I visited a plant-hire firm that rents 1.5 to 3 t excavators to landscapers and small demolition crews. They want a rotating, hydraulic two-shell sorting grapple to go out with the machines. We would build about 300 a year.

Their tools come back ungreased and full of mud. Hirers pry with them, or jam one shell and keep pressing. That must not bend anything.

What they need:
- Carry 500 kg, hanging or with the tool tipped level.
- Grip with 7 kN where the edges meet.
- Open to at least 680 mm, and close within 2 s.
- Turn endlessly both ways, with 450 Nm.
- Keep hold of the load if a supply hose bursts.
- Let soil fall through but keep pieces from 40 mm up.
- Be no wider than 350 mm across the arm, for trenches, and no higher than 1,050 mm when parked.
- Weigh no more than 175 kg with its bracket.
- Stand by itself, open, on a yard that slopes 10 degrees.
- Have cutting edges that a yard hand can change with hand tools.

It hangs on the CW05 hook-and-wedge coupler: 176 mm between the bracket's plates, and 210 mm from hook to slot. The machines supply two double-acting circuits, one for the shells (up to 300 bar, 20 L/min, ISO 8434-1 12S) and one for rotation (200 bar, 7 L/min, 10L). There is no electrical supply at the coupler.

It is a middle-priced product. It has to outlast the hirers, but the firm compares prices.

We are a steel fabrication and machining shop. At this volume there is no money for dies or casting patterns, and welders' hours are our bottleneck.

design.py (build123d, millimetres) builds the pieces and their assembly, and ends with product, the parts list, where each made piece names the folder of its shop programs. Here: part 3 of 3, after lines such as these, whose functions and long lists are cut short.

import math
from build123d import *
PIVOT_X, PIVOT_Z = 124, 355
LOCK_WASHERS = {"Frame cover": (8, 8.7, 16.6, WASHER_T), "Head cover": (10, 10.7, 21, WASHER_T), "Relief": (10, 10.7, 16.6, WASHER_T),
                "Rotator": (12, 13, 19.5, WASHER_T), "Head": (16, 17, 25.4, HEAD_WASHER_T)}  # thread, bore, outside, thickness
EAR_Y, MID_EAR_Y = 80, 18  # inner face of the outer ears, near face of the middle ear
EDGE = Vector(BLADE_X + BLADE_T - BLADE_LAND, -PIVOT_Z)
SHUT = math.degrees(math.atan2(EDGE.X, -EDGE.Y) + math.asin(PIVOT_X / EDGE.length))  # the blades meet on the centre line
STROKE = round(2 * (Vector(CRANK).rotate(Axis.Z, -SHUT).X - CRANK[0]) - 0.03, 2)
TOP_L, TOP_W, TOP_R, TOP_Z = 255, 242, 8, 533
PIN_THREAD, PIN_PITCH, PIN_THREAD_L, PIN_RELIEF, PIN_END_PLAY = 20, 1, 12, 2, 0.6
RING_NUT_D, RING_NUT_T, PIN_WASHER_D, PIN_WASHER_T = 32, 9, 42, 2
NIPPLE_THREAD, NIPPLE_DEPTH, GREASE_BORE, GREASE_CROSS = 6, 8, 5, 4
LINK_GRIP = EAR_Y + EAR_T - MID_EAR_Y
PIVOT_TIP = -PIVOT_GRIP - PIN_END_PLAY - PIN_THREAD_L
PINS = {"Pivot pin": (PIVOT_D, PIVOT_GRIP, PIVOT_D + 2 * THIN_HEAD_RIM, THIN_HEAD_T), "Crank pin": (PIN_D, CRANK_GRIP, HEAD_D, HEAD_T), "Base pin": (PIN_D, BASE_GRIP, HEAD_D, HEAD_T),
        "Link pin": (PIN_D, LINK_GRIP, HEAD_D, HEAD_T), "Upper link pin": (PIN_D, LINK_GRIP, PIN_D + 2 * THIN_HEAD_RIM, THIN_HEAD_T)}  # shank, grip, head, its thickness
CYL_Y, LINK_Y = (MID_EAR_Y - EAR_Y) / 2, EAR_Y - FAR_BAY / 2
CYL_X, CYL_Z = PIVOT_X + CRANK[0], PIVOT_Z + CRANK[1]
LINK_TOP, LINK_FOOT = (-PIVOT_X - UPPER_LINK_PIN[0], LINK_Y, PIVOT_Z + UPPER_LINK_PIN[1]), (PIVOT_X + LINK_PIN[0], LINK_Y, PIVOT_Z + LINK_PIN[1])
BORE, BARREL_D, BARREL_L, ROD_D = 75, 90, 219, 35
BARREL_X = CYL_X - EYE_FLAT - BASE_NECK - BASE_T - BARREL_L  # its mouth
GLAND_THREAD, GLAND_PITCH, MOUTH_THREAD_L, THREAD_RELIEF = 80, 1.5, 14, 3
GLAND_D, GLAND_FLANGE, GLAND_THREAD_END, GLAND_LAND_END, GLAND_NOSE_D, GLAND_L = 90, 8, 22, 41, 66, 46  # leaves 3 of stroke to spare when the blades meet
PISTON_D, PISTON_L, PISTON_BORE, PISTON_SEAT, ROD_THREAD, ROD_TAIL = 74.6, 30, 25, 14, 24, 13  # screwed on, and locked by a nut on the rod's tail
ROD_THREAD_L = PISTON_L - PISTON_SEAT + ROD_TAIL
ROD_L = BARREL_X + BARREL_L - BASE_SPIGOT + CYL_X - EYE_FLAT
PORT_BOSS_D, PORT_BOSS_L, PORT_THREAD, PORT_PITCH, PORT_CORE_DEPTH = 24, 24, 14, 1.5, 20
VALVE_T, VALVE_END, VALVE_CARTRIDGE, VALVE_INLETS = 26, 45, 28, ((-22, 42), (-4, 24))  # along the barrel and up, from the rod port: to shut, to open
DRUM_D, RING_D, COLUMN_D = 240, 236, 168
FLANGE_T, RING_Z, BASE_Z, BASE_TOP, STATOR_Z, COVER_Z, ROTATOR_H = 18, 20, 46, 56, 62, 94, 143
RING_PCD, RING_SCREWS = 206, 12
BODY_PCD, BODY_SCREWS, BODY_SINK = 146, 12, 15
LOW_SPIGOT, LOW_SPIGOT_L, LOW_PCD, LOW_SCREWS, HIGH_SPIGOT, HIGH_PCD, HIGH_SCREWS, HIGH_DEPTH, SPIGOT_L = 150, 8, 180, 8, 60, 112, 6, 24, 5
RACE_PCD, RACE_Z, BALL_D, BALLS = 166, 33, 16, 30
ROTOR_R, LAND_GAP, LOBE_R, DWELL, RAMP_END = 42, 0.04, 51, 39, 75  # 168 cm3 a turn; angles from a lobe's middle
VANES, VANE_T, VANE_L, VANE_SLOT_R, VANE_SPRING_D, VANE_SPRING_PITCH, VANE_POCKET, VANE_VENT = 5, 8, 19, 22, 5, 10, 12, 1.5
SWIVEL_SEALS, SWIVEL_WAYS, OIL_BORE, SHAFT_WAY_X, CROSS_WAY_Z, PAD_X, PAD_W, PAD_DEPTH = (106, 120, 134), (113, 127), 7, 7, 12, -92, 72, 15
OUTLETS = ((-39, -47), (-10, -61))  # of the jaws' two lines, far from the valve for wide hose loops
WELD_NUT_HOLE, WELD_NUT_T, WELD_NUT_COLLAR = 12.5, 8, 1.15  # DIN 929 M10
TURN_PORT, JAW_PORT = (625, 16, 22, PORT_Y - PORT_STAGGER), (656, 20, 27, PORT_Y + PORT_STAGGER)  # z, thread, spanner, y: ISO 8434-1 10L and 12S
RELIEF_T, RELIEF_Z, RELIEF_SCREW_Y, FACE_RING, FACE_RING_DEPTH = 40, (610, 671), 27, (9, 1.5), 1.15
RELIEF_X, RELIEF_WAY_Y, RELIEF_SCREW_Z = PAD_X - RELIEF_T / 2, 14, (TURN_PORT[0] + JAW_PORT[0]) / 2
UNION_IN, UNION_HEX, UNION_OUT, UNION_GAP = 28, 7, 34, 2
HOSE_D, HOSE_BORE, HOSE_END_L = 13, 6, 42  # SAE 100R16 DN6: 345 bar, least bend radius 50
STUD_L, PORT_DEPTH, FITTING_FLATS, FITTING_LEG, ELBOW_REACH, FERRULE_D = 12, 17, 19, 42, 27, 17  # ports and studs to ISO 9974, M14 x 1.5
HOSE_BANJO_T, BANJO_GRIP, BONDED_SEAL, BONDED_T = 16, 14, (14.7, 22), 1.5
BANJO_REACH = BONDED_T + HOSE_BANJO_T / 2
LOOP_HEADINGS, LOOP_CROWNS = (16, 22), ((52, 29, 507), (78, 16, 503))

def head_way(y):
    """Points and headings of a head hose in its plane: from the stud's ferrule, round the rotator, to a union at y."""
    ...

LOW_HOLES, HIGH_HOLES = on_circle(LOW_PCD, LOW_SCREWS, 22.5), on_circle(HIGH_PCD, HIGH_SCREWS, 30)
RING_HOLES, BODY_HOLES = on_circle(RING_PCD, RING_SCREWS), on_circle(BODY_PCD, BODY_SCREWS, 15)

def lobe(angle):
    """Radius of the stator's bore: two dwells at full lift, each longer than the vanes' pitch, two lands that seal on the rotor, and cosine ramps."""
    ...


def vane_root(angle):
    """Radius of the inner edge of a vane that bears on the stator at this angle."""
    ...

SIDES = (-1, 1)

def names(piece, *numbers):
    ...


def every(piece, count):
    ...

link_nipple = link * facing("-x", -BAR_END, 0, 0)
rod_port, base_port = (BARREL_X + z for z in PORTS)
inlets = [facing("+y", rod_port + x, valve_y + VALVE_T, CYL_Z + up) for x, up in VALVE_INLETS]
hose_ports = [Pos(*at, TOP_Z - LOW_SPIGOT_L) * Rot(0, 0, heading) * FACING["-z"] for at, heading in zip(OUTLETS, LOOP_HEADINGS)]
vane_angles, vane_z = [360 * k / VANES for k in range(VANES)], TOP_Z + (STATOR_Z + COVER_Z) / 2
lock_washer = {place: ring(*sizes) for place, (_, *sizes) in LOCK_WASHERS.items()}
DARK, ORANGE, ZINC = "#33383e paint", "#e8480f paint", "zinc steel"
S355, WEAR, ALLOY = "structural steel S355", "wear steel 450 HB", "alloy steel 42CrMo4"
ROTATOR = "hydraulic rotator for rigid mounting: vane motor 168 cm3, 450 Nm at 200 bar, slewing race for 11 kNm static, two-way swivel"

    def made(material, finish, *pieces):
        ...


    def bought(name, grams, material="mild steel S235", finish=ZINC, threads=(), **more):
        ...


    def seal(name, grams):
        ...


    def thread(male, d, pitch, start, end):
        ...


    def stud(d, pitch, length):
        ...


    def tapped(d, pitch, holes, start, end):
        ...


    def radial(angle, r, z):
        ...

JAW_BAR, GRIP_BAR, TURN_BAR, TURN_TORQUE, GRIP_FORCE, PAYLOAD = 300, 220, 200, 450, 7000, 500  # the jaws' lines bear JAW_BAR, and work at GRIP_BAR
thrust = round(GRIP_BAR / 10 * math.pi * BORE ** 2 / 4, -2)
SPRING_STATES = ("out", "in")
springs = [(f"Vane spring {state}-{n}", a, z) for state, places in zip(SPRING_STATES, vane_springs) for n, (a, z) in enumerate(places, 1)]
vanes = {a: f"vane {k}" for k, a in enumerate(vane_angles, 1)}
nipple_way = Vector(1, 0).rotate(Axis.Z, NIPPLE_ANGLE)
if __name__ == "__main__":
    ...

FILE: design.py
    pieces = {
        **made(S355, DARK, "Bracket base", "Riser", "Cheek", "Strap", "Head floor", "Head rib", "Port plate", "Frame top", "Frame side", "Frame web", "Belly plate", "Sorting plate",
               "Jaw tube", "Tube cap", "Ear boss", "Crank sleeve", "Pin stop", "Link bar", "Eye", "Barrel", "Cylinder base", "Port boss"),
        **made("structural steel E470", DARK, "Frame boss"),  # hollow bar 20MnV6
        **made("mild steel S235", DARK, "Head shell"),
        **made("mild steel S235", ZINC, "Cylinder pipe"),
        **made("steel DC01", ORANGE, "Head cover", "Port cover", "Frame cover"),
        **made(WEAR, DARK, "Jaw skin", "Jaw rib", "Lip", "Blade", "Jaw lug", "Crank ear", "Middle ear", "Timing ear", "Rocker ear", "Link ear"),
        **made(ALLOY, "blackened steel", *PINS),
        **made("steel C45", "chrome", "Rod"),
        **made("steel C45", "blackened steel", "Gland"),
        **made("steel C45", "steel", "Piston"),
        "Rotator shaft": bought(ROTATOR, 9270, ALLOY, DARK, threads=[*tapped(12, 1.75, LOW_HOLES, 0, FLANGE_T), *tapped(PORT_THREAD, PORT_PITCH, OUTLETS, -LOW_SPIGOT_L, PORT_DEPTH - LOW_SPIGOT_L)]),
        "Rotator rotor": bought(ROTATOR, 960, "case-hardening steel 16MnCr5", "steel"),
        "Rotator ring": bought(ROTATOR, 3630, ALLOY, DARK, threads=[*tapped(12, 1.75, RING_HOLES, BASE_Z, RING_Z),
                                                                    thread(False, NIPPLE_THREAD, 1, *(nipple_way * r + Vector(0, 0, RACE_Z) for r in (RING_D / 2, RING_D / 2 - NIPPLE_DEPTH)))]),
        "Rotator plug": bought(ROTATOR, 52, ALLOY, DARK), "Rotator plug pin": bought(ROTATOR, 5, "steel C45", "steel"),
        "Rotator balls": bought(ROTATOR, 510, "bearing steel 100Cr6", "steel"),
        "Rotator base": bought(ROTATOR, 3980, "cast steel", DARK, threads=tapped(10, 1.5, BODY_HOLES, STATOR_Z, BASE_Z)),
        "Rotator stator": bought(ROTATOR, 3410, ALLOY, DARK),
        "Rotator cover": bought(ROTATOR, 7620, "cast steel", DARK, threads=[*tapped(16, 2, HIGH_HOLES, ROTATOR_H, ROTATOR_H - HIGH_DEPTH),
                                                                     *(thread(False, 10, 1.5, *((x, s * RELIEF_SCREW_Y, RELIEF_SCREW_Z - TOP_Z) for x in (PAD_X, PAD_X + PAD_DEPTH))) for s in SIDES)]),
        "Rotator vane": bought(ROTATOR, 29, "tool steel O1", "steel"), **{f"Vane spring {state}": bought(ROTATOR, 1, "spring steel", "steel") for state in SPRING_STATES},
        "Rotator shaft seal": seal(ROTATOR, 11), "Rotator dust lip": seal(ROTATOR, 12), "Rotator O-ring": seal(ROTATOR, 3), "Rotator swivel seal": seal(ROTATOR, 2),
        # The motor's screws are of class 12.9; those of the rotator's faces and race, the bracket and the blades are of class 10.9.
        "Race screw": {"bought": "ISO4762 M12x25", "finish": DARK}, "Motor screw": {"bought": "ISO4762 M10x80"}, "Dowel": {"bought": "ISO2338 10x20"},
        "Rotator bolt": {"bought": "ISO4017 M12x30"}, "Head screw": {"bought": "ISO4762 M16x35"},
        **{f"{place} washer": bought(f"wedge-locking washer pair M{d}, {bore}x{outside}x{t}", round(lock_washer[place].volume * 0.00785, 1)) for place, (d, bore, outside, t) in LOCK_WASHERS.items()},
        "Relief block": bought(f"flanged cross-port relief valve block, {TURN_BAR} bar for the rotation and {GRIP_BAR} bar for the jaws", 1320, finish=DARK,
                               threads=[thread(False, PORT_THREAD, PORT_PITCH, *((-RELIEF_T / 2, s * y, z - RELIEF_Z[0]) for y in (PAD_W / 2, PAD_W / 2 - PORT_DEPTH))) for z, *_ in (TURN_PORT, JAW_PORT) for s in SIDES]),
        "Relief screw": {"bought": "ISO4762 M10x55"}, "Relief O-ring": {"bought": "ORING 9x1.5", "material": "rubber NBR"},
        "Hose stud": bought("stud M14x1.5, sealing at its shoulder, with crimped 45 degree swivel hose end DN6", 75, finish="blackened steel", threads=[stud(PORT_THREAD, PORT_PITCH, STUD_L)]),
        "Hose guard": bought("spiral hose guard 14x17", 7, "HDPE", "black plastic", flexible=True),
        **{f"{line} union": bought(f"bulkhead union ISO 8434-1 {size} M{d}x1.5", grams, threads=[stud(d, 1.5, UNION_IN)]) for line, size, d, grams in (("Rotation", "10L", 16, 80), ("Jaw", "12S", 20, 140))},
        **{f"{line} hose end": bought(f"crimped hose end DN6 with swivel nut {size}", grams, finish="blackened steel", threads=tapped(d, 1.5, [(0, 0)], 0, 8)) for line, size, d, grams in (("Rotation", "10L", 16, 60), ("Jaw", "12S", 20, 75))},
        "Rotation union nut": {"bought": "ISO4035 M16x1.5"}, "Jaw union nut": {"bought": "ISO4035 M20x1.5"},
        "Elbow": bought("stud M14x1.5, sealing at its shoulder, with crimped 90 degree swivel hose end DN6", 80, threads=[stud(PORT_THREAD, PORT_PITCH, STUD_L)]),
        "Hose banjo": bought("crimped high-pressure banjo hose end DN6 for M14", 73), "Bonded seal": bought("bonded sealing washer 14.7x22x1.5", 2),
        "Holding valve": bought("overcentre valve, banjo mount, pilot ratio 4:1, relieving at 280 bar, 350 bar 30 L/min", 870,
                                threads=tapped(PORT_THREAD, PORT_PITCH, [(x, -up) for x, up in VALVE_INLETS], VALVE_T, VALVE_T - PORT_DEPTH)),
        "Banjo eye": bought("banjo coupling 10L with cutting ring", 85),
        **{piece: bought(f"banjo bolt M14x1.5, {eye + 2 * BONDED_T + BANJO_GRIP:g} long", 45, threads=[thread(True, PORT_THREAD, PORT_PITCH, (0, 0, -eye), (0, 0, -eye - 2 * BONDED_T - BANJO_GRIP))])
           for piece, eye in (("Banjo bolt", VALVE_T), ("Hose banjo bolt", HOSE_BANJO_T))},
        "Wiper": seal("lip wiper 35x43x4/7, NBR", 3), "Rod seal": seal("rod seal 35x45x5.5, fabric-reinforced NBR, 400 bar", 4),
        "Piston seal": bought("snap-in piston seal 75x65x5.5 for one-piece pistons, polyurethane, 400 bar", 8, "TPU", "black rubber"),
        "Gland back-up ring": bought("split back-up ring 70x75x1.4", 2, "PTFE", "white plastic", flexible=True),
        "Rod guide ring": bought("split guide ring 35x38x15", 5, "acetal (POM)", "black plastic", flexible=True),
        "Piston guide ring": bought("split guide ring 72x75x6", 3, "acetal (POM)", "black plastic", flexible=True),
        "Gland O-ring": {"bought": "ORING 70x3", "material": "rubber NBR"}, "Piston O-ring": {"bought": "ORING 24.5x2", "material": "rubber NBR"},  # 90 Shore A
        "Piston nut": {"bought": "ISO4035 M24x1.5"},
        "Bush": bought("hardened steel bush 30x38x25 with grease groove", 80, "case-hardening steel 16MnCr5", "steel"),
        "Pivot bush": bought("hardened steel bush 35x42x30 with grease groove", 95, "case-hardening steel 16MnCr5", "steel"),
        "Shim": bought("shim washer DIN 988 35x45x0.5", 3, "spring steel", "steel"),
        "Pin washer": bought("support washer 20x42x2", 17, finish="blackened steel"),
        "Ring nut": bought("self-locking ring nut GUK M20x1", 30, finish="blackened steel", threads=tapped(PIN_THREAD, PIN_PITCH, [(0, 0)], 0, RING_NUT_T)),
        "Nipple": bought("grease nipple DIN 71412 A M6", 3, finish="blackened steel", threads=[stud(NIPPLE_THREAD, 1, 5.5)]),
        "Blade bolt": {"bought": "ISO10642 M12x40", "finish": DARK},
        "Sorting plate bolt": {"bought": "ISO4017 M10x20"},  # with a locking patch on its thread; ends flush with the plate
        "Bracket bolt": {"bought": "ISO4017 M12x40"}, "Bracket washer": {"bought": "ISO7089 M12"},  # hardened, 300 HV, under head and nut
        **{piece: bought("full-height lock nut ISO 7040 M12, class 10", 19, "bolt steel 23MnB4", finish, tapped(12, 1.75, [(0, 0)], 0, 14.4)) for piece, finish in (("Blade nut", DARK), ("Bracket nut", ZINC))},
        "Head cover screw": {"bought": "ISO4017 M10x25"},
        "Weld nut": bought("weld nut DIN 929 M10", 10, finish=ORANGE, threads=tapped(10, 1.5, [(0, 0)], 0, WELD_NUT_T + WELD_NUT_COLLAR)),
        "Frame cover screw": {"bought": "ISO4017 M8x16"},
        "Load sign": bought("etched sign 200x60x1: grip a full load at its middle; take the bolt-on plates off for long pieces", 94, "stainless steel 1.4301", "steel"),
    }
    for piece, (_, grip, *_) in PINS.items():
        pieces[piece]["threads"] = [thread(True, PIN_THREAD, PIN_PITCH, *((0, 0, -grip - PIN_END_PLAY - z) for z in (PIN_RELIEF, PIN_THREAD_L)))]
    pieces["Barrel"]["threads"] = tapped(GLAND_THREAD, GLAND_PITCH, [(0, 0)], 0, MOUTH_THREAD_L)
    pieces["Piston"]["threads"] = tapped(ROD_THREAD, GLAND_PITCH, [(0, 0)], PISTON_SEAT, PISTON_L)
    pieces["Rod"]["threads"] = [thread(True, ROD_THREAD, GLAND_PITCH, (0, 0, ROD_L - ROD_THREAD_L), (0, 0, ROD_L))]
    pieces["Gland"]["threads"] = [thread(True, GLAND_THREAD, GLAND_PITCH, (0, 0, GLAND_FLANGE + THREAD_RELIEF), (0, 0, GLAND_THREAD_END))]

    def jaw_weldment(n, ears, stops, sleeves=()):
        """Copies, welds and steps of jaw n (1 or 2). ears: near, middle, far; stops: (stop, the plate that carries it)."""
        out = 2 * n - 3
        tube, skin, lip = (f"{p}-{n}" for p in ("Jaw tube", "Jaw skin", "Lip"))
        ribs, caps, lugs, bosses = (names(p, 2 * n - 1, 2 * n) for p in ("Jaw rib", "Tube cap", "Jaw lug", "Ear boss"))
        welds = [(tube, skin), (skin, lip), *((a, b) for a in ribs for b in (tube, skin, lip)), *zip(caps, ribs), *((a, b) for a in (*lugs, *ears) for b in (tube, skin)), *zip(bosses, ears),
                 *((a, b) for a in sleeves for b in ears[1:]), *stops]
        near, middle, far = ears
        stopped = {plate: [put(stop, way=(0, stop_sides[stop], 0), travel=10) for stop, on in stops if on == plate] for plate in ears}
        steps = [put(tube), put(skin, way=(0, 0, 1)), *(step for plate, s in ((middle, 1), (near, -1), (far, 1)) for step in (put(plate, way=(0, s, 0)), *stopped[plate])),
                 *(put(p, way=(0, 0, 1)) for p in (*bosses, *sleeves)), put(lip, way=(-out, 0, 0)), *(put(p, way=(0, s, 0)) for pair in (lugs, ribs, caps) for p, s in zip(pair, SIDES))]
        bolts, nuts = (names(p, *range(3 * n - 2, 3 * n + 1)) for p in ("Blade bolt", "Blade nut"))
        fitted = [put(f"Blade-{n}", way=(out, 0, 0)), put(*bolts, way=(out, 0, 0)), put(*nuts, way=(-out, 0, 0), travel=30),
                  put(*names("Sorting plate", 2 * n - 1, 2 * n), way=(0, 0, -1)),
                  *(put(*names("Sorting plate bolt", *range(k, k + 3)), way=(0, s, 0), travel=40) for s, k in zip(SIDES, (6 * n - 5, 6 * n - 2)))]
        return welds, [group(f"jaw {n} weldment", steps), put(f"@jaw {n} weldment"), *fitted], [c for step in steps + fitted for c in step["put"]]

    def put(*copies, way=None, travel=None, **more):
        return {"put": list(copies), **({"from": list(way), "travel": travel or 350} if way else {}), **more}

    def group(name, steps):
        return {"group": name, "steps": steps}

    def locked(n, side, out):
        """Washer and nut of pin n, whose head is toward side * y; they come in by the way out."""
        return [put(f"{p}-{n}", path=[[0, -side * off, 0], out]) for p, off in (("Pin washer", PIN_THREAD_L + 0.2), ("Ring nut", PIN_THREAD_L - 1.5))]

    def pinned(pin, n, side, travel, out):
        return [put(pin, way=(0, side, 0), travel=travel), *locked(n, side, out)]

    def inside(pin, side, travel, out):
        """A pin that goes in from between the near and the middle ear."""
        return put(pin, path=[[0, side * travel, 0], out])

    def hung(n):
        """Shims, pins and nipples of jaw n's two pivots."""
        down = [0, 0, -150]
        return [step for k, s, travel in zip((2 * n - 1, 2 * n), SIDES, (2 - PIVOT_TIP, EAR_Y - MID_EAR_Y + 8 - PIVOT_TIP))
                for step in (put(f"Shim-{k}", way=(0, 0, -1), travel=70), inside(f"Pivot pin-{k}", -s, travel, down), *(put(f"{p}-{k}", way=(0, s, 0), travel=40) for p in ("Pin washer", "Ring nut", "Nipple")))]

    def bushed(n):
        """The two bushes of bearing n."""
        return [put(f"Bush-{2 * n - 1}", way=(0, 1, 0), travel=40), put(f"Bush-{2 * n}", way=(0, -1, 0), travel=40)]

    def banjoed(n):
        """Hose banjo n between its two seals; they come in by the frame's window."""
        return [put(copy, path=[[0, 0, -60], [0, -120, 0]]) for copy in (f"Bonded seal-{2 * n - 1}", f"Hose banjo-{n}", f"Bonded seal-{2 * n}", f"Hose banjo bolt-{n}")]

    def covered(n, s):
        cover, holes = ("Head cover-1", "Port cover-1")[n], range(4 * n + 1, 4 * n + 5)
        pairs = list(zip(SIDES, (holes[:2], holes[2:])))
        return [group(f"cover {n + 1}", [put(cover), *(put(*names("Weld nut", *ks), way=(0, -side, 0), travel=20) for side, ks in pairs)]), put(f"@cover {n + 1}", way=(s, 0, 0), travel=100),
                *(put(*names(p, *ks), way=(0, side, 0), travel=40) for side, ks in pairs for p in ("Head cover washer", "Head cover screw"))]

    stop_sides = dict(zip(every("Pin stop", 8), (1, -1, 1, -1, 1, -1, -1, -1)))
    ears_a, ears_b = ["Crank ear-1", "Middle ear-1", "Timing ear-1"], ["Crank ear-2", "Rocker ear-1", "Link ear-1"]
    welds_a, steps_a, jaw_a = jaw_weldment(1, ears_a, [(f"Pin stop-{k}", ears_a[i]) for k, i in ((1, 0), (2, 2), (5, 2), (8, 1))], ["Crank sleeve-1"])
    welds_b, steps_b, jaw_b = jaw_weldment(2, ears_b, [(f"Pin stop-{k}", ears_b[i]) for k, i in ((3, 0), (4, 2), (6, 0), (7, 1))])
    welds = [
        *welds_a, *welds_b, ("Head floor-1", "Head shell-1"), *((a, b) for a in every("Head rib", 2) for b in ("Head shell-1", "Head floor-1")), *((p, "Head floor-1") for p in every("Port plate", 2)),
        *((f"Weld nut-{k}", "Head cover-1" if k < 5 else "Port cover-1") for k in range(1, 9)),
        *(pair for k in (1, 2) for pair in ((f"Riser-{k}", "Bracket base-1"), (f"Cheek-{k}", f"Riser-{k}"), (f"Strap-{k}", f"Cheek-{k}"))),
        *((side, p) for side in every("Frame side", 2) for p in ("Frame top-1", "Belly plate-1", *every("Frame web", 2))), *((p, "Frame top-1") for p in every("Frame web", 2)),
        *zip(every("Frame boss", 4), 2 * every("Frame side", 2)),
        ("Eye-1", "Rod-1"), ("Eye-2", "Cylinder base-1"), ("Cylinder base-1", "Barrel-1"), *((p, "Barrel-1") for p in every("Port boss", 2))]
    bush_seats = [*zip(every("Pivot bush", 4), every("Frame boss", 4)), *zip(every("Bush", 8), (seat for seat in (*every("Eye", 2), "Link bar-1", "Link bar-1") for _ in SIDES))]
    rotator_parts = [*(f"Rotator {p}-1" for p in ("shaft", "ring", "balls", "plug", "plug pin", "base", "rotor", "stator", "cover", "shaft seal", "dust lip")), *every("Rotator O-ring", 2), *every("Rotator swivel seal", 3),
                     *every("Rotator vane", VANES), *(copy for copy, *_ in springs)]
    link_travel = LINK_GRIP + PIN_THREAD_L + 2
    X, Y, Z, BACK_X, BACK_Y, BACK_Z = (1, 0, 0), (0, 1, 0), (0, 0, 1), (-1, 0, 0), (0, -1, 0), (0, 0, -1)

    def ferrule(place, reach, back=0):
        """The middle of a hose end's mouth, or a point so far inside it, and the way that it looks."""
        mouth, root = ((place * Pos(x, 0, reach)).position for x in (FITTING_LEG - back, 0))
        return list(mouth), (mouth - root).normalized()

    def head_hose(side, z, y):
        return {"d": HOSE_D, "finish": "black rubber", "through": [["head", [at.X, side * at.Y, z], [way.X, side * way.Y, 0]] for at, way in head_way(y)]}

    def jaw_hose(port, crown, inlet):
        (start, out), (end, back) = ferrule(port, BANJO_REACH), ferrule(inlet, ELBOW_REACH)
        span = Vector(0, end[1] - start[1], end[2] - start[2]).normalized()
        return {"d": HOSE_D, "finish": "black rubber", "through": [["frame", start, list(out)], ["frame", list(crown), list(span)], ["barrel", end, list(-back)]]}

    def oil(bar, inlet, outlet):
        return {"of": "hydraulic oil", "bar": bar, "in": inlet, "out": outlet, "bore": 4}

    def in_stud(side, z):
        return [RELIEF_X, side * (PAD_W / 2 + STUD_L), z]

    through_swivel = [oil(JAW_BAR, in_stud(s, JAW_PORT[0]), ferrule(port, BANJO_REACH, HOSE_D)[0]) for s, port in zip(SIDES, hose_ports)]
    into_cylinder = [oil(JAW_BAR, ferrule(inlet, ELBOW_REACH, HOSE_D)[0], [port, CYL_Y + BORE / 2 - 2, CYL_Z]) for inlet, port in zip(inlets, (base_port, rod_port))]
    into_motor = [oil(TURN_BAR, in_stud(s, TURN_PORT[0]), radial(-s * DWELL, (ROTOR_R + LOBE_R) / 2, vane_z)) for s in SIDES]

    product = {
        "name": "Rotating sorting grapple with CW05 bracket",
        "yearly": 300,
        "pieces": pieces,
        "bodies": {
            "head": ["Head shell-1"],
            "frame": ["Frame top-1", *every("Frame side", 2), *every("Frame web", 2), "Belly plate-1", *every("Frame boss", 4), *every("Pivot bush", 4),
                      *every("Frame cover", 2), *every("Load sign", 2), *every("Frame cover washer", 4), *every("Frame cover screw", 4),
                      "Rotator shaft-1", "Rotator rotor-1", "Dowel-1", *every("Rotator washer", LOW_SCREWS), *every("Rotator bolt", LOW_SCREWS),
                      *every("Hose banjo", 2), *every("Hose banjo bolt", 2), *every("Bonded seal", 4), *(copy for copy, *_ in springs)],
            "jaw A": [*jaw_a, "Crank pin-1", "Upper link pin-1", *(c for p in ("Pivot pin", "Shim", "Nipple") for c in names(p, 1, 2)), *(c for p in ("Pin washer", "Ring nut") for c in names(p, 1, 2, 5, 8))],
            "jaw B": [*jaw_b, "Base pin-1", "Link pin-1", "Nipple-8", *(c for p in ("Pivot pin", "Shim", "Nipple") for c in names(p, 3, 4)), *(c for p in ("Pin washer", "Ring nut") for c in names(p, 3, 4, 6, 7))],
            "barrel": ["Barrel-1", "Cylinder base-1", "Eye-2", *names("Bush", 3, 4), "Nipple-6", *every("Port boss", 2), "Gland-1", "Wiper-1", "Rod seal-1", "Rod guide ring-1", "Gland O-ring-1", "Gland back-up ring-1",
                       "Holding valve-1", "Banjo eye-1", "Cylinder pipe-1", *every("Banjo bolt", 2), *names("Bonded seal", 5, 6, 7, 8), *every("Elbow", 2)],
            "rod": ["Rod-1", "Eye-1", *names("Bush", 1, 2), "Nipple-5", "Piston-1", "Piston seal-1", *every("Piston guide ring", 2), "Piston O-ring-1", "Piston nut-1"],
            "link": ["Link bar-1", *names("Bush", 5, 6, 7, 8), "Nipple-7"],
            **{body: [copy] for body, copy in zip(vanes.values(), every("Rotator vane", VANES))}},
        # MAG fillets, on wear steel and the frame bosses with mild preheat; the nuts are projection welded; no bead is drawn
        # Jaw tube to rib: the tube's bevel is filled from outside in three runs, and ground flush before the cap goes on; the groove is drawn empty
        # The cylinder has groove welds in several runs, MAG with G 46 wire, crack tested; their grooves are drawn empty
        # Rod to eye: preheated to 250 C, full penetration onto the pilot, ground flush with the rod and to WELD_BLEND all round into the eye.
        # Base to eye: all round the rib, filled to 50 across over the eye's length, toes ground R6. Base to barrel: full penetration onto the spigot.
        "joins": [*([a, b, "weld"] for a, b in welds), *([a, b, "press"] for a, b in bush_seats),
                  ["Dowel-1", "Rotator shaft-1", "press"], ["Dowel-2", "Rotator cover-1", "press"], *([f"Hose guard-{k}", f"Rotation hose end-{k}", "clamp"] for k in (1, 2)),
                  *(["Cylinder pipe-1", end, "crimp"] for end in ("Holding valve-1", "Banjo eye-1"))],  # cutting rings under nuts that can be undone
        "joints": [
            {"name": "rotate", "type": "hinge", "on": "head", "moves": "frame", "at": [0, 0, TOP_Z + RACE_Z], "axis": Z},
            {"name": "jaw A", "type": "hinge", "on": "frame", "moves": "jaw A", "at": [-PIVOT_X, 0, PIVOT_Z], "axis": BACK_Y},
            {"name": "jaw B", "type": "hinge", "on": "frame", "moves": "jaw B", "at": [PIVOT_X, 0, PIVOT_Z], "axis": Y},
            {"name": "base eye", "type": "hinge", "on": "jaw B", "moves": "barrel", "at": [CYL_X, CYL_Y, CYL_Z], "axis": Y},
            {"name": "cylinder", "type": "slide", "on": "barrel", "moves": "rod", "at": [BARREL_X, CYL_Y, CYL_Z], "axis": BACK_X, "range": [0, STROKE]},
            {"name": "link eye", "type": "hinge", "on": "jaw B", "moves": "link", "at": LINK_FOOT, "axis": Y},
            *({"name": body, "type": "slide", "on": "frame", "moves": body, "at": radial(a, ROTOR_R - 6, vane_z), "axis": radial(a, 1, 0), "range": [ROTOR_R - lobe(a), LOBE_R + 0.3 - lobe(a)]} for a, body in vanes.items())],
        "followers": [{"joint": body, "between": [copy, "Rotator stator-1"], "toward": 1} for body, copy in zip(vanes.values(), every("Rotator vane", VANES))],
        "springs": [{"copy": copy, "from": ["frame", radial(a, VANE_SLOT_R, z)], "to": [vanes[a], radial(a, vane_root(a) + VANE_POCKET, z)]} for copy, a, z in springs],
        "loops": [{"between": ["rod", "jaw A"], "at": [-CYL_X, CYL_Y, CYL_Z], "axis": Y}, {"between": ["link", "jaw A"], "at": LINK_TOP, "axis": Y}],
        "stops": [{"joint": "cylinder", "at": 0, "between": ["Rod-1", "Cylinder base-1"]}, {"joint": "cylinder", "at": STROKE, "between": ["Blade-1", "Blade-2"]}],
        # The carrier's closed spool holds the rotator up to the relief pressure; the overcentre valve holds the cylinder, and gives way when the jaws are prised.
        # After friction the grip is 25 kN open, 15 kN half way and 7.2 kN as the blades meet.
        "drives": [{"joint": "rotate", "by": ["Rotator stator-1", "Rotator rotor-1"], "rated": TURN_TORQUE, "peak": TURN_TORQUE, "speed": 240},
                   {"joint": "cylinder", "by": ["Barrel-1", "Rod-1"], "rated": thrust, "peak": thrust, "speed": 75}],
        "tools": [{"on": copy, "at": [jaw * (PIVOT_X + EDGE.X), 0, 0], "payload_kg": PAYLOAD / 2} for copy, jaw in zip(every("Blade", 2), SIDES)],
        # Supply: two double-acting circuits of the carrier; there are no electrics.
        # Rotation, 200 bar 7 L/min: 10L unions, lower hoses, relief block, vane motor.
        # Jaws, up to 300 bar 20 L/min, held to 220 bar by the relief block: 12S unions, upper hoses, relief block, swivel, frame hoses, holding valve, cylinder.
        "cables": [*(head_hose(s, z, y) for z, *_, y in (TURN_PORT, JAW_PORT) for s in SIDES), *(jaw_hose(*ends) for ends in zip(hose_ports, LOOP_CROWNS, inlets))],
        "order": [
            group("frame", [put("Frame top-1"), put("Frame side-1", way=BACK_Z), put(*every("Frame web", 2), way=BACK_Z), put("Belly plate-1", way=BACK_Z), put("Frame side-2", way=Y),
                            put(*names("Frame boss", 1, 3), way=BACK_Y, travel=50), put(*names("Frame boss", 2, 4), way=Y, travel=50)]),
            put("@frame"), put(*names("Pivot bush", 1, 3), way=BACK_Y, travel=50), put(*names("Pivot bush", 2, 4), way=Y, travel=50),
            # The rotator comes from its maker with its screws, dowels and nipple in place
            group("rotator", [put(*rotator_parts), put(*every("Race screw", RING_SCREWS), way=Z), put(*every("Motor screw", BODY_SCREWS), way=Z), put("Dowel-1", way=BACK_Z), put("Dowel-2", way=Z),
                              put("Nipple-9", way=tuple(nipple_way), travel=20)]),
            put("@rotator", way=Z), *(put(*every(p, LOW_SCREWS), way=BACK_Z, travel=40) for p in ("Rotator washer", "Rotator bolt")), *banjoed(1), *banjoed(2),
            group("link", [put("Link bar-1"), *bushed(3), *bushed(4), put("Nipple-7", way=tuple(link_nipple.z_axis.direction), travel=20)]),
            group("jaw A", [*steps_a, put("@link", way=X), inside("Upper link pin-1", -1, link_travel, [150, 0, 0]), *locked(8, -1, [0, 0, 150])]),
            put("@jaw A", path=[[-64, 0, 41], [-36, 0, 39], [-450, 0, 0]]), *hung(1),
            group("gland", [put("Gland-1"), *(put(p, in_place="opened") for p in ("Rod guide ring-1", "Rod seal-1", "Wiper-1", "Gland back-up ring-1", "Gland O-ring-1"))]),
            group("piston", [put("Piston-1"), *(put(p, in_place="opened") for p in ("Piston O-ring-1", "Piston seal-1", *every("Piston guide ring", 2)))]),
            group("rod weldment", [put("Rod-1"), put("Eye-1", way=BACK_X)]),
            group("rod", [put("@rod weldment"), *bushed(1), put("Nipple-5", way=BACK_X, travel=20), put("@gland", way=X), put("@piston", way=X), put("Piston nut-1", way=X)]),
            group("barrel weldment", [put("Barrel-1"), put(*every("Port boss", 2), way=Y), put("Cylinder base-1", way=X), put("Eye-2", way=X)]),
            group("valve", [put("Holding valve-1"), put("Cylinder pipe-1", way=X), put("Banjo eye-1", way=X), put("Elbow-2", way=Y), put("Elbow-1", way=Y)]),
            # The gland is screwed in with threadlocker. Hose ends come crimped to their hoses, and are listed apart
            group("cylinder", [put("@barrel weldment"), *bushed(2), put("Nipple-6", way=X, travel=20), put("@rod", way=BACK_X),
                               put(*names("Bonded seal", 5, 7), way=Y), put("@valve", way=Y), put(*names("Bonded seal", 6, 8), way=Y), put(*every("Banjo bolt", 2), way=Y)]),
            group("jaw B", [*steps_b, put("@cylinder", way=Z), *pinned("Base pin-1", 6, -1, 140, [0, 0, 150])]),
            put("@jaw B", path=[[12, 0, 0], [68, 0, -45], [450, 0, 0]]), *hung(2),
            # The lower link pin stands back while its washer and nut go up between ear and frame, where a hook spanner reaches the nut from below.
            inside("Link pin-1", -1, link_travel, [0, 0, -150]), *(put(f"{p}-7", way=BACK_Z, travel=60, aside={"Link pin-1": [0, -PIN_THREAD_L - 1, 0]}) for p in ("Pin washer", "Ring nut")),
            put("Nipple-8", way=BACK_Y, travel=20), *pinned("Crank pin-1", 5, 1, 210, [-120, 0, 120]),
            group("relief", [put("Relief block-1"), put(*every("Relief O-ring", 4), way=X, travel=10)]), put("@relief", way=BACK_X), *(put(*every(p, 2), way=BACK_X) for p in ("Relief washer", "Relief screw")),
            *(put(*names("Hose stud", k, k + 2), way=(0, s, 0), travel=30) for k, s in zip((1, 2), SIDES)),
            group("bracket", [put("Bracket base-1"), put(*every("Riser", 2), way=Z), put(*every("Cheek", 2), way=Z), put("Strap-1", way=BACK_Y), put("Strap-2", way=Y)]),
            group("head weldment", [put("Head shell-1"), put(*every("Head rib", 2), way=BACK_Z), put("Head floor-1", way=BACK_Z), put(*every("Port plate", 2), way=BACK_Z)]),
            # The bracket's bolts are put in and driven straight from below, while an open spanner holds each nut.
            group("head", [put("@head weldment"), put("@bracket", way=Z), put(*names("Bracket washer", *range(9, 17)), way=BACK_Z), put(*every("Bracket bolt", 8), way=BACK_Z),
                           put(*every("Bracket washer", 8), way=Z, travel=24), put(*every("Bracket nut", 8), way=Z, travel=21),
                           *(step for line in ("Rotation", "Jaw") for step in (put(*every(f"{line} union", 2), way=X), *(put(*every(f"{line} {p}", 2), way=BACK_X, travel=30) for p in ("union nut", "hose end"))))]),
            put("@head", way=Z), *(put(*every(p, HIGH_SCREWS), way=Z) for p in ("Head washer", "Head screw")), put(*every("Hose guard", 2), in_place="wound"),
            *covered(0, -1), *covered(1, 1),
            *(put(*copies, way=(0, s, 0), travel=40) for k, s in zip((1, 2), SIDES) for copies in ([f"Frame cover-{k}"], [f"Load sign-{k}"], names("Frame cover washer", 2 * k - 1, 2 * k), names("Frame cover screw", 2 * k - 1, 2 * k)))],
        "show": [{"move": {"cylinder": STROKE}, "seconds": 1.8}, {"move": {"rotate": 180}, "seconds": 1.4}, {"move": {"cylinder": 0}, "seconds": 1.8}, {"move": {"rotate": 360}, "seconds": 1.4}],
        "carries": [{"on": every("Blade", 2), "newtons": 9.8 * PAYLOAD, "way": way} for way in (BACK_Z, X, Y)],  # hanging, and tipped level by the carrier
        # At work it hangs from the carrier's coupler; parked open on its blades, it stands on a slope of 15 degrees.
        "stands": False, "mounted": every("Cheek", 2), "part_of": "excavator", "digs": every("Blade", 2),
        "spec": {"grams": 165000,
                 "size": [770, 318, 938],
                 "loads": [{"in": "Barrel-1", "bar": JAW_BAR}, {"in": "Cylinder pipe-1", "bar": JAW_BAR}, {"joint": "rotate", "newton_metres": TURN_TORQUE}],
                 "flows": [*through_swivel, *into_cylinder, *into_motor],
                 "work": [{"drive": "cylinder", "by": "fluid", "out": "jaw A", "travel": round(SHUT), "newtons": round(GRIP_FORCE * EDGE.length), "rated": thrust}]},
    }
